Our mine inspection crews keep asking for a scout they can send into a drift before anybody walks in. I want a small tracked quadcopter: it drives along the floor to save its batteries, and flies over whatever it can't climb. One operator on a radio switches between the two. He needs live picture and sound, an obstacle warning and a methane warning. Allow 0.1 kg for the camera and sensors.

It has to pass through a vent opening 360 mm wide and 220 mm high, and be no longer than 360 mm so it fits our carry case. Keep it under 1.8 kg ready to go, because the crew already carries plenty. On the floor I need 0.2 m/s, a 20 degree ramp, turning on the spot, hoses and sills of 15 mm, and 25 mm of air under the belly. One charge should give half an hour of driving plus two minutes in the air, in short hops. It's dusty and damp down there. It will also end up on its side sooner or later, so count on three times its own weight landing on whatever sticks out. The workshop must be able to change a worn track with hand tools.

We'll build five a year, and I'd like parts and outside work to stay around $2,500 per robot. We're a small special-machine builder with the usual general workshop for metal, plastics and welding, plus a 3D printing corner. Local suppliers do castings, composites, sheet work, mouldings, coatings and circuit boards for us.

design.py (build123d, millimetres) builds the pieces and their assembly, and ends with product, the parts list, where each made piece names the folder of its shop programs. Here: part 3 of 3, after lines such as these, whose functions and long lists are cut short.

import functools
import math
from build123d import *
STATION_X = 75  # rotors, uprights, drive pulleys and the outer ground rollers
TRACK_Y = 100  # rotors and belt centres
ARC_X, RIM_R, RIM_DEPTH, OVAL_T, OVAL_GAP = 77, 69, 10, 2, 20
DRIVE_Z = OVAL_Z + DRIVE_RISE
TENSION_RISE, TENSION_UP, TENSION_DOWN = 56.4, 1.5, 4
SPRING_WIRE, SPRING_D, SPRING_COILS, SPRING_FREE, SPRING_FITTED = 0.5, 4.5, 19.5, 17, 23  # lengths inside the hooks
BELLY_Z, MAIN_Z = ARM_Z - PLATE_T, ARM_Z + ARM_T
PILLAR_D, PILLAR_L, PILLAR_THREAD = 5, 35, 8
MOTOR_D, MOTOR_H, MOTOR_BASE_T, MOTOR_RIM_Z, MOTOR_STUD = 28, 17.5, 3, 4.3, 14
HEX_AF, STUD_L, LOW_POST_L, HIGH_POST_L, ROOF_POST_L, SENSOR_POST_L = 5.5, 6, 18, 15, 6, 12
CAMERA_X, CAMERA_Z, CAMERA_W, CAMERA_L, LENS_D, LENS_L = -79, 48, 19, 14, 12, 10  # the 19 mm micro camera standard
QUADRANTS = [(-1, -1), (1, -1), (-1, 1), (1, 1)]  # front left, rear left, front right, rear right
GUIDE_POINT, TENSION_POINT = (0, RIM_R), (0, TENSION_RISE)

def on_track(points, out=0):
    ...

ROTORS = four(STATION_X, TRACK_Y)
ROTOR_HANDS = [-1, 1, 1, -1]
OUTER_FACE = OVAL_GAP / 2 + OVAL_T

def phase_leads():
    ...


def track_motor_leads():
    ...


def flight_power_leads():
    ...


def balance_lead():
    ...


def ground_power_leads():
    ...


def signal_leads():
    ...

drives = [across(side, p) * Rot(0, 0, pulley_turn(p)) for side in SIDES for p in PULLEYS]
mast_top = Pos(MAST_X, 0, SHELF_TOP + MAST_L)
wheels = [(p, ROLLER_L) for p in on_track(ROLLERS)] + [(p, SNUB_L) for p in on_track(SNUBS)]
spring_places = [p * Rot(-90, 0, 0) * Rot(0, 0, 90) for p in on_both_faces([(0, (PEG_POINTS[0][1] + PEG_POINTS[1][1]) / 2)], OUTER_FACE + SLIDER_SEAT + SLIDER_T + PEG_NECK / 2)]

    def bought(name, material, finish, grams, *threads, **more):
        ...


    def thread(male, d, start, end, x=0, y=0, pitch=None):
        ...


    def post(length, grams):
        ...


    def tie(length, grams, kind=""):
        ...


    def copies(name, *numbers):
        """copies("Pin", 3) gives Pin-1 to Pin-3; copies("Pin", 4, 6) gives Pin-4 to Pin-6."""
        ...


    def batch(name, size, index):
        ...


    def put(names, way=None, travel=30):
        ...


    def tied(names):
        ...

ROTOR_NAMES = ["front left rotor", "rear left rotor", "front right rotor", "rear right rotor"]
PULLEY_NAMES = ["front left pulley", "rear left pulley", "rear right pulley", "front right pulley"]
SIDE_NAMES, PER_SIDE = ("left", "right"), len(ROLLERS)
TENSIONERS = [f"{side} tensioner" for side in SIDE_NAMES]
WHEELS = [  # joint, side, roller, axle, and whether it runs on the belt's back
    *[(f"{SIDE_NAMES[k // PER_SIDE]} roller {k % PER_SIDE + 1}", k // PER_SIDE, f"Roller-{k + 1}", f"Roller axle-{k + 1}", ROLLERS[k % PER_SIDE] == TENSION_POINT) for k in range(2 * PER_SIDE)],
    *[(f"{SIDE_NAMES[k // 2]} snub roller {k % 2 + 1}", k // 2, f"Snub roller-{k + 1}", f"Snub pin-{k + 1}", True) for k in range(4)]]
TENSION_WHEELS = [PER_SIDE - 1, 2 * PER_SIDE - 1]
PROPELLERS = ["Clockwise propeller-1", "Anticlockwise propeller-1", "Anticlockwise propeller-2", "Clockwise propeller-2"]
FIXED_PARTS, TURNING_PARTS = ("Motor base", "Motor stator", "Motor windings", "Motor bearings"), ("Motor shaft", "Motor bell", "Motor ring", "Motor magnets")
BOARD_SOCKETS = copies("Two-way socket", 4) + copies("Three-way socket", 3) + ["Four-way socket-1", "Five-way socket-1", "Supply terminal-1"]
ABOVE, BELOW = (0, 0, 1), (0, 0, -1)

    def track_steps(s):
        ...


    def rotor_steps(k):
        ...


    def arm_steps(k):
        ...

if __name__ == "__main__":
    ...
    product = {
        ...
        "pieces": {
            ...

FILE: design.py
            "Red pillar": bought("round aluminium standoff M3 x 35, female-female, outside 5", "aluminium 6061", "#c8203c paint", 1.5, thread(False, 3, 0, PILLAR_THREAD), thread(False, 3, PILLAR_L, PILLAR_L - PILLAR_THREAD)),
            "Rim spacer": bought("round brass standoff M2 x 20, female-female, outside 3.2", "brass", "brass", 1.05, thread(False, 2, 0, 6), thread(False, 2, OVAL_GAP, OVAL_GAP - 6)),
            "Low post": post(LOW_POST_L, 3.9),
            "High post": post(HIGH_POST_L, 3.3),
            "Roof post": post(ROOF_POST_L, 1.4),
            "Sensor post": bought("hexagon standoff M3 x 12, female-female, 5.5 across flats, aluminium", "aluminium 6061", "black anodised", 0.6, thread(False, 3, 0, SENSOR_POST_L / 2), thread(False, 3, SENSOR_POST_L, SENSOR_POST_L / 2)),
            "Damper": bought("silicone damping grommet M3, 6.5 x 3", "silicone", "#3c96d8 rubber", 0.1),
            "Stack spacer": bought("round spacer M3 x 6, bore 3.2, outside 6, nylon", "PA6", "black plastic", 0.15),
            "Axle screw": bought("flanged button head screw ISO 7380-2 M3 x 6", "stainless steel", "stainless steel", 0.6, thread(True, 3, 0, -6)),
            "Flight tie": tie(200, 0.9, "releasable "), "Pillar tie": tie(140, 0.2), "Post tie": tie(140, 0.2), "Ground tie": tie(140, 0.6), "Video tie": tie(200, 0.8), "Arm tie": tie(140, 0.3),
            **{name: {"bought": size, "finish": "blackened steel"} for name, size in {
                "Arm bolt": "ISO7380 M3x12", "Pillar bolt": "ISO7380 M3x12", "Nose screw": "ISO7380 M3x10", "Frame screw": "ISO7380 M3x6", "Stack screw": "ISO7380 M3x20",
                "Motor screw": "ISO7380 M3x10", "Inlet screw": "ISO7380 M3x5", "Board screw": "ISO7380 M3x6", "Sensor screw": "ISO7380 M3x6", "Camera screw": "ISO7045 M2x5",
                "Set screw": "ISO4026 M3x4", "Arm nut": "ISO10511 M3", "Stack nut": "ISO10511 M3", "Propeller nut": "ISO7040 M5"}.items()},
            **{name: {"bought": size, "finish": "stainless steel"} for name, size in {
                "Spacer screw": "ISO7045 M2x6", "Bracket screw": "ISO7380 M3x6", "Gearbox screw": "ISO7380 M3x6", "Guide screw": "ISO7380 M3x10", "Tension screw": "ISO7380 M3x12",
                "Arm dowel": "ISO2338 2.5x6", "Mast stud": "STUD M4x8"}.items()},
        },
        "bodies": {
            "frame": ["Main plate-1"],
            **{name: [f"{part}-{k + 1}" for part in (*TURNING_PARTS, "Propeller nut")] + [PROPELLERS[k]] for k, name in enumerate(ROTOR_NAMES)},
            **{name: [f"{part}-{k + 1}" for part in ("Drive pulley", "Pulley pin", "Gear motor shaft", "Bearing inner ring")] + batch("Set screw", 2, k) for k, name in enumerate(PULLEY_NAMES)},
            **{name: [WHEELS[k][3], *batch("Roller bearing inner ring", 2, k), *[copy for part in ("runner", "slider", "screw") for copy in batch(f"Tension {part}", 2, s)]] for s, (name, k) in enumerate(zip(TENSIONERS, TENSION_WHEELS))},
            **{name: [roller, *batch("Roller bearing outer ring", 2, k)] for k, (name, _, roller, _, _) in enumerate(WHEELS)},
        },
        "joins": [
            *[[f"Roller bearing outer ring-{n + 1}", WHEELS[n // 2][2], "press"] for n in range(2 * len(WHEELS))],
            *[[f"Roller bearing inner ring-{n + 1}", WHEELS[n // 2][3], "glue"] for n in range(2 * len(WHEELS))],  # retaining compound
            *[[f"Bearing inner ring-{k}", f"Pulley pin-{k}", "glue"] for k in range(1, 5)],  # retaining compound, which sets with the outer plate on
            *[[f"Snub pin-{k + 1}", f"Inner oval-{k // 2 + 1}", "press"] for k in range(4)],
            *[[f"Arm dowel-{k + 1}", f"Arm-{k // 2 + 1}", "press"] for k in range(8)], ["Mast stud-1", "Shelf-1", "press"],
            *[[f"Arm tie-{k}", f"Arm-{k}", "tie"] for k in range(1, 5)],
            *[[name, held, "tie"] for name in copies("Flight tie", 2) for held in ("Flight battery-1", "Belly plate-1")],
            *[[name, held, "tie"] for name in copies("Ground tie", 2) for held in ("Ground battery-1", "Top plate-1")],
            *[[name, held, "tie"] for name in copies("Video tie", 2) for held in ("Video transmitter-1", "Top plate-1")],
            ["Pillar tie-1", "Red pillar-7", "tie"], ["Pillar tie-2", "Red pillar-6", "tie"], ["Post tie-1", "Low post-3", "tie"],
            ["Flight pad-1", "Flight battery-1", "glue"], ["Ground pad-1", "Top plate-1", "glue"],
            ["Receiver-1", "Top plate-1", "glue"],  # double-sided foam tape
            ["Capacitor-1", "Main plate-1", "glue"], ["Switch body-1", "Shelf-1", "glue"], ["Video filter-1", "Shelf-1", "glue"],
            ["Ground plug-1", "Ground battery socket-1", "press"], ["Video plug-1", "Video transmitter-1", "press"], ["Flight plug-1", "Flight inlet-1", "press"],  # plugged by hand and held by their sprung contacts
            ["Mast grommet-1", "Microphone mast-1", "press"], ["Microphone boot-1", "Microphone mast-1", "press"], ["Microphone-1", "Microphone boot-1", "press"],
            *[[name, "Ground controller-1", "solder"] for name in BOARD_SOCKETS + ["Gas sensor base-1"]],
        ],
        # The two ovals of a track are bolted face to face, drilled and reamed in line for snub pins, gearboxes and bearings, and kept as a pair.
        "tolerances": {"together": [["Inner oval", "Outer oval"]]},
        "joints": [
            *[{"name": name, "type": "hinge", "on": "frame", "moves": name, "at": [x, y, MAIN_Z + MOTOR_H], "axis": [0, 0, hand]} for name, (x, y), hand in zip(ROTOR_NAMES, ROTORS, ROTOR_HANDS)],
            *[{"name": name, "type": "hinge", "on": "frame", "moves": name, "at": list(p.position), "axis": [0, -1, 0]} for name, p in zip(PULLEY_NAMES, drives)],
            *[{"name": name, "type": "slide", "on": "frame", "moves": name, "at": list(p.position), "axis": list(ABOVE), "range": [-TENSION_DOWN, TENSION_UP], "holds_by": "load"} for name, p in zip(TENSIONERS, on_track([TENSION_POINT]))],
            *[{"name": name, "type": "hinge", "on": TENSIONERS[s] if k in TENSION_WHEELS else "frame", "moves": name, "at": list(wheels[k][0].position), "axis": [0, -1, 0]} for k, (name, s, *_) in enumerate(WHEELS)],
        ],
        "stops": [{"joint": name, "at": end, "between": [f"Tension runner-{2 * s + 1}", f"Tension guide-{2 * s + 1}"]} for s, name in enumerate(TENSIONERS) for end in (-TENSION_DOWN, TENSION_UP)],

        "springs": [{"copy": f"Tension spring-{k + 1}", **{end: [body, list((p * Pos(0, 0, z)).position)] for end, body, z in (("from", "frame", -SPRING_FITTED / 2), ("to", TENSIONERS[k // 2], SPRING_FITTED / 2))}} for k, p in enumerate(spring_places)],
        "bends": [[f"Track belt-{s + 1}", WHEELS[k][2]] for s, k in enumerate(TENSION_WHEELS)],
        # The tensioner lies between the two driven pulleys; each pulls 16 N at stall, so with 18 N in the belt no span goes slack, forward or back.
        "couples": [  # both pulleys of a belt have a motor, and the two are wired in parallel
            {"follows": "rear left pulley", "drive": "front left pulley", "between": ["Drive pulley-2", "Drive pulley-1"], "belt": "Track belt-1"},
            {"follows": "rear right pulley", "drive": "front right pulley", "between": ["Drive pulley-3", "Drive pulley-4"], "belt": "Track belt-2"},
            *[{"follows": name, "drive": PULLEY_NAMES[3 * s], "between": [roller, f"Drive pulley-{3 * s + 1}"], "belt": f"Track belt-{s + 1}", **({"crossed": True} if on_back else {})} for name, s, roller, _, on_back in WHEELS],
        ],
        "drives": [
            *[{"joint": name, "by": [f"Motor stator-{k + 1}", f"Motor bell-{k + 1}"], "rated": 0.06, "peak": 0.11, "speed": 156000} for k, name in enumerate(ROTOR_NAMES)],
            *[{"joint": name, "by": [f"Gearbox-{k + 1}", f"Gear motor shaft-{k + 1}"], "rated": 0.04, "peak": 0.155, "speed": 1550} for k, name in enumerate(PULLEY_NAMES)],  # at 11.1 V
        ],
        "tools": [{"on": "Camera-1", "at": [CAMERA_X - CAMERA_L / 2 - LENS_L, 0, CAMERA_Z], "payload_kg": 0.1}],
        "balances": True,
        # Rails
        #   14.8 V, flight battery (97 A): XT60, 14 AWG pair, capacitor and speed controller; 26 A at hover. The flight controller reads the speed controller's shunt and
        #     holds the pack's current to 90 A for 3 s and 60 A after that; there is no fuse, which would drop the craft; it is charged off the robot, by its balance plug
        #   5 V 2 A, converter on the flight controller: flight controller and receiver
        #   11.1 V, ground battery, 5.4 A with both tracks stalled: XT30 plug, 6 A switch, supply terminal, 6 A fuse of the ground controller
        #   5 V 0.5 A, converter on the ground controller: its processor, buzzer, gas sensor and three infrared sensors
        # Loads
        #   rotor motors, 4: one 30 A channel of the speed controller each, three 20 AWG phase leads along the arm
        #   gear motors, 4: 1.3 A each at stall; one bridge of 12 A MOSFETs a side, with a gate driver; the processor reads its shunt and cuts a jammed track after 1 s; a red and a black lead from each motor's own two-way socket
        #   infrared sensors, 3: processor inputs, a three-core lead to each three-way socket; gas sensor: soldered in, analogue input
        #   video transmitter: four-way socket through the filter; it feeds the camera (four-core lead) and the microphone (two cores through the mast), coax to the antenna
        #   readings: methane, obstacles, track currents and pack voltage go by the yellow lead to the transmitter's on-screen display, and by the serial link into the receiver's telemetry
        #   flight controller: ribbon to the speed controller, four-core lead to the receiver, serial link (yellow, red, black) to the ground controller's five-way socket
        #   stop: the radio's arming switch and failsafe stop all drives, and it arms only by that switch; the red switch and the XT60 plug cut their supplies
        "cables": [*phase_leads(), *track_motor_leads(), *flight_power_leads(), balance_lead(), *ground_power_leads(), *signal_leads()],
        # Screws in metal threads and the mast take medium thread locker; at axles and spacers the inner screws take strong and the outer ones weak locker, so that these come out alone.
        # The transmitter lies on heat paste. The supply leads are clamped in their terminal before the controller goes on its posts; the link is laid along the transmitter before that is tied.
        # Service: an outer oval lifts off for belt, rollers and gear motors; the eight screws under the red pillars free all upper tiers as one, for the board stack, and the two at the nose free the camera, to set its tilt.
        "order": [
            put("Main plate-1"), put(copies("Stack screw", 4), BELOW), put(copies("Damper", 4), ABOVE), put("Speed controller-1", ABOVE), put(copies("Stack spacer", 4), ABOVE),
            put(["Flight controller-1", "Flight controller sockets-1"], ABOVE), put(copies("Stack nut", 4), ABOVE),
            put(copies("Sensor post", 2), ABOVE), put(copies("Frame screw", 3, 4), BELOW),
            put("Flight inlet-1", BELOW), put(copies("Inlet screw", 2), ABOVE),
            *[step for k in range(4) for step in arm_steps(k)], put("Belly plate-1", BELOW), put(copies("Arm bolt", 8), BELOW), put(copies("Arm nut", 8), ABOVE),
            put(copies("Red pillar", 4) + ["Red pillar-6", "Red pillar-8"], ABOVE), put(copies("Pillar bolt", 4) + copies("Frame screw", 2), BELOW),
            *[step for k in range(4) for step in rotor_steps(k)], tied(copies("Arm tie", 4)), put("Capacitor-1", ABOVE),
            *[put([f"Infrared board-{k}", f"Infrared diodes-{k}"], ABOVE) for k in (1, 2)], put(copies("Sensor screw", 2), ABOVE),
            {"group": "roof", "steps": [put("Top plate-1"), put("Receiver-1", BELOW), put("Ground pad-1", ABOVE), put(["Red pillar-5", "Red pillar-7"], BELOW), put(["Frame screw-5", "Frame screw-7"], ABOVE)]}, put("@roof", ABOVE),
            put(["Frame screw-6", "Frame screw-8"] + copies("Low post", 4), ABOVE), put("Ground battery-1", ABOVE), put("Ground battery socket-1", ABOVE), tied(copies("Ground tie", 2)),
            {"group": "shelf", "steps": [put("Shelf-1"), put("Mast stud-1", BELOW), put("Antenna socket-1", BELOW), put("Antenna nut-1", ABOVE), put("Antenna-1", ABOVE), put(["Switch body-1", "Switch rocker-1"], ABOVE), put("Video filter-1", ABOVE)]},
            put("@shelf", ABOVE), put(copies("High post", 4), ABOVE), put("Microphone mast-1", ABOVE), put("Mast grommet-1", (0, 1, 0), 8), put("Microphone boot-1", ABOVE), put("Microphone-1", ABOVE),
            put("Video transmitter-1", ABOVE), tied(copies("Video tie", 2)), put("Video plug-1", ABOVE),
            {"group": "controller", "steps": [put("Ground controller-1"), put(BOARD_SOCKETS, BELOW), put(["Gas sensor base-1", "Gas sensor mesh-1"], ABOVE)]},
            put("@controller", ABOVE, 80), put(copies("Board screw", 3) + ["Roof post-1"], ABOVE), put(["Infrared board-3", "Infrared diodes-3"], ABOVE), put("Sensor screw-3", ABOVE),
            put("Ground plug-1", (-1, 0, 0)), put("Charge plug-1", (-1, 0, 0)),
            *track_steps(0), *track_steps(1),
            {"group": "camera", "steps": [put("Camera bracket-1"), put("Camera-1", (-1, 0, 0)), put("Camera screw-1", (0, -1, 0), 15), put("Camera screw-2", (0, 1, 0), 15)]},
            put("@camera", BELOW), put(copies("Nose screw", 2), BELOW), tied(copies("Pillar tie", 2) + ["Post tie-1"]),
            {"group": "flight pack", "steps": [put("Flight battery-1"), put("Flight pad-1", ABOVE)]}, put("@flight pack", BELOW),
            tied(copies("Flight tie", 2)), put("Balance plug-1", BELOW), put("Flight plug-1", BELOW, 15),
            *[{"put": [name], "path": [[0, 0, 15], [0, 120 * sy, 0]]} for names in (PROPELLERS, copies("Propeller nut", 4)) for name, (_, sy) in zip(names, QUADRANTS)],
        ],
        "rolls": {"along": [-1, 0, 0], "wheels": [[WHEELS[k][0], WHEELS[k][2]] for k in (0, 2, PER_SIDE, PER_SIDE + 2)], "driven_by": WHEELS[0][0]},
        "show": [
            {"move": {"front left pulley": 1440, "front right pulley": 1440}, "seconds": 2.5, "steady": True},
            {"move": {name: 720 for name in ROTOR_NAMES}, "seconds": 1.5},
            {"move": {name: 4320 for name in ROTOR_NAMES}, "seconds": 2, "steady": True},
        ],
        "spec": {
            "grams": 1350,
            "volts": 14.8,
            "loads": [  # a rotor's full thrust, and three times the weight in a roll-over
                {"on": "Motor base-1", "newtons": 10, "way": list(ABOVE)},
                {"on": "Microphone mast-1", "newtons": 45, "way": [1, 0, 0], "at": list(mast_top.position)},
                {"on": "Outer oval-1", "newtons": 45, "way": [0, 1, 0], "at": [STATION_X, -TRACK_Y - OUTER_FACE, DRIVE_Z]},
            ],
        },
    }
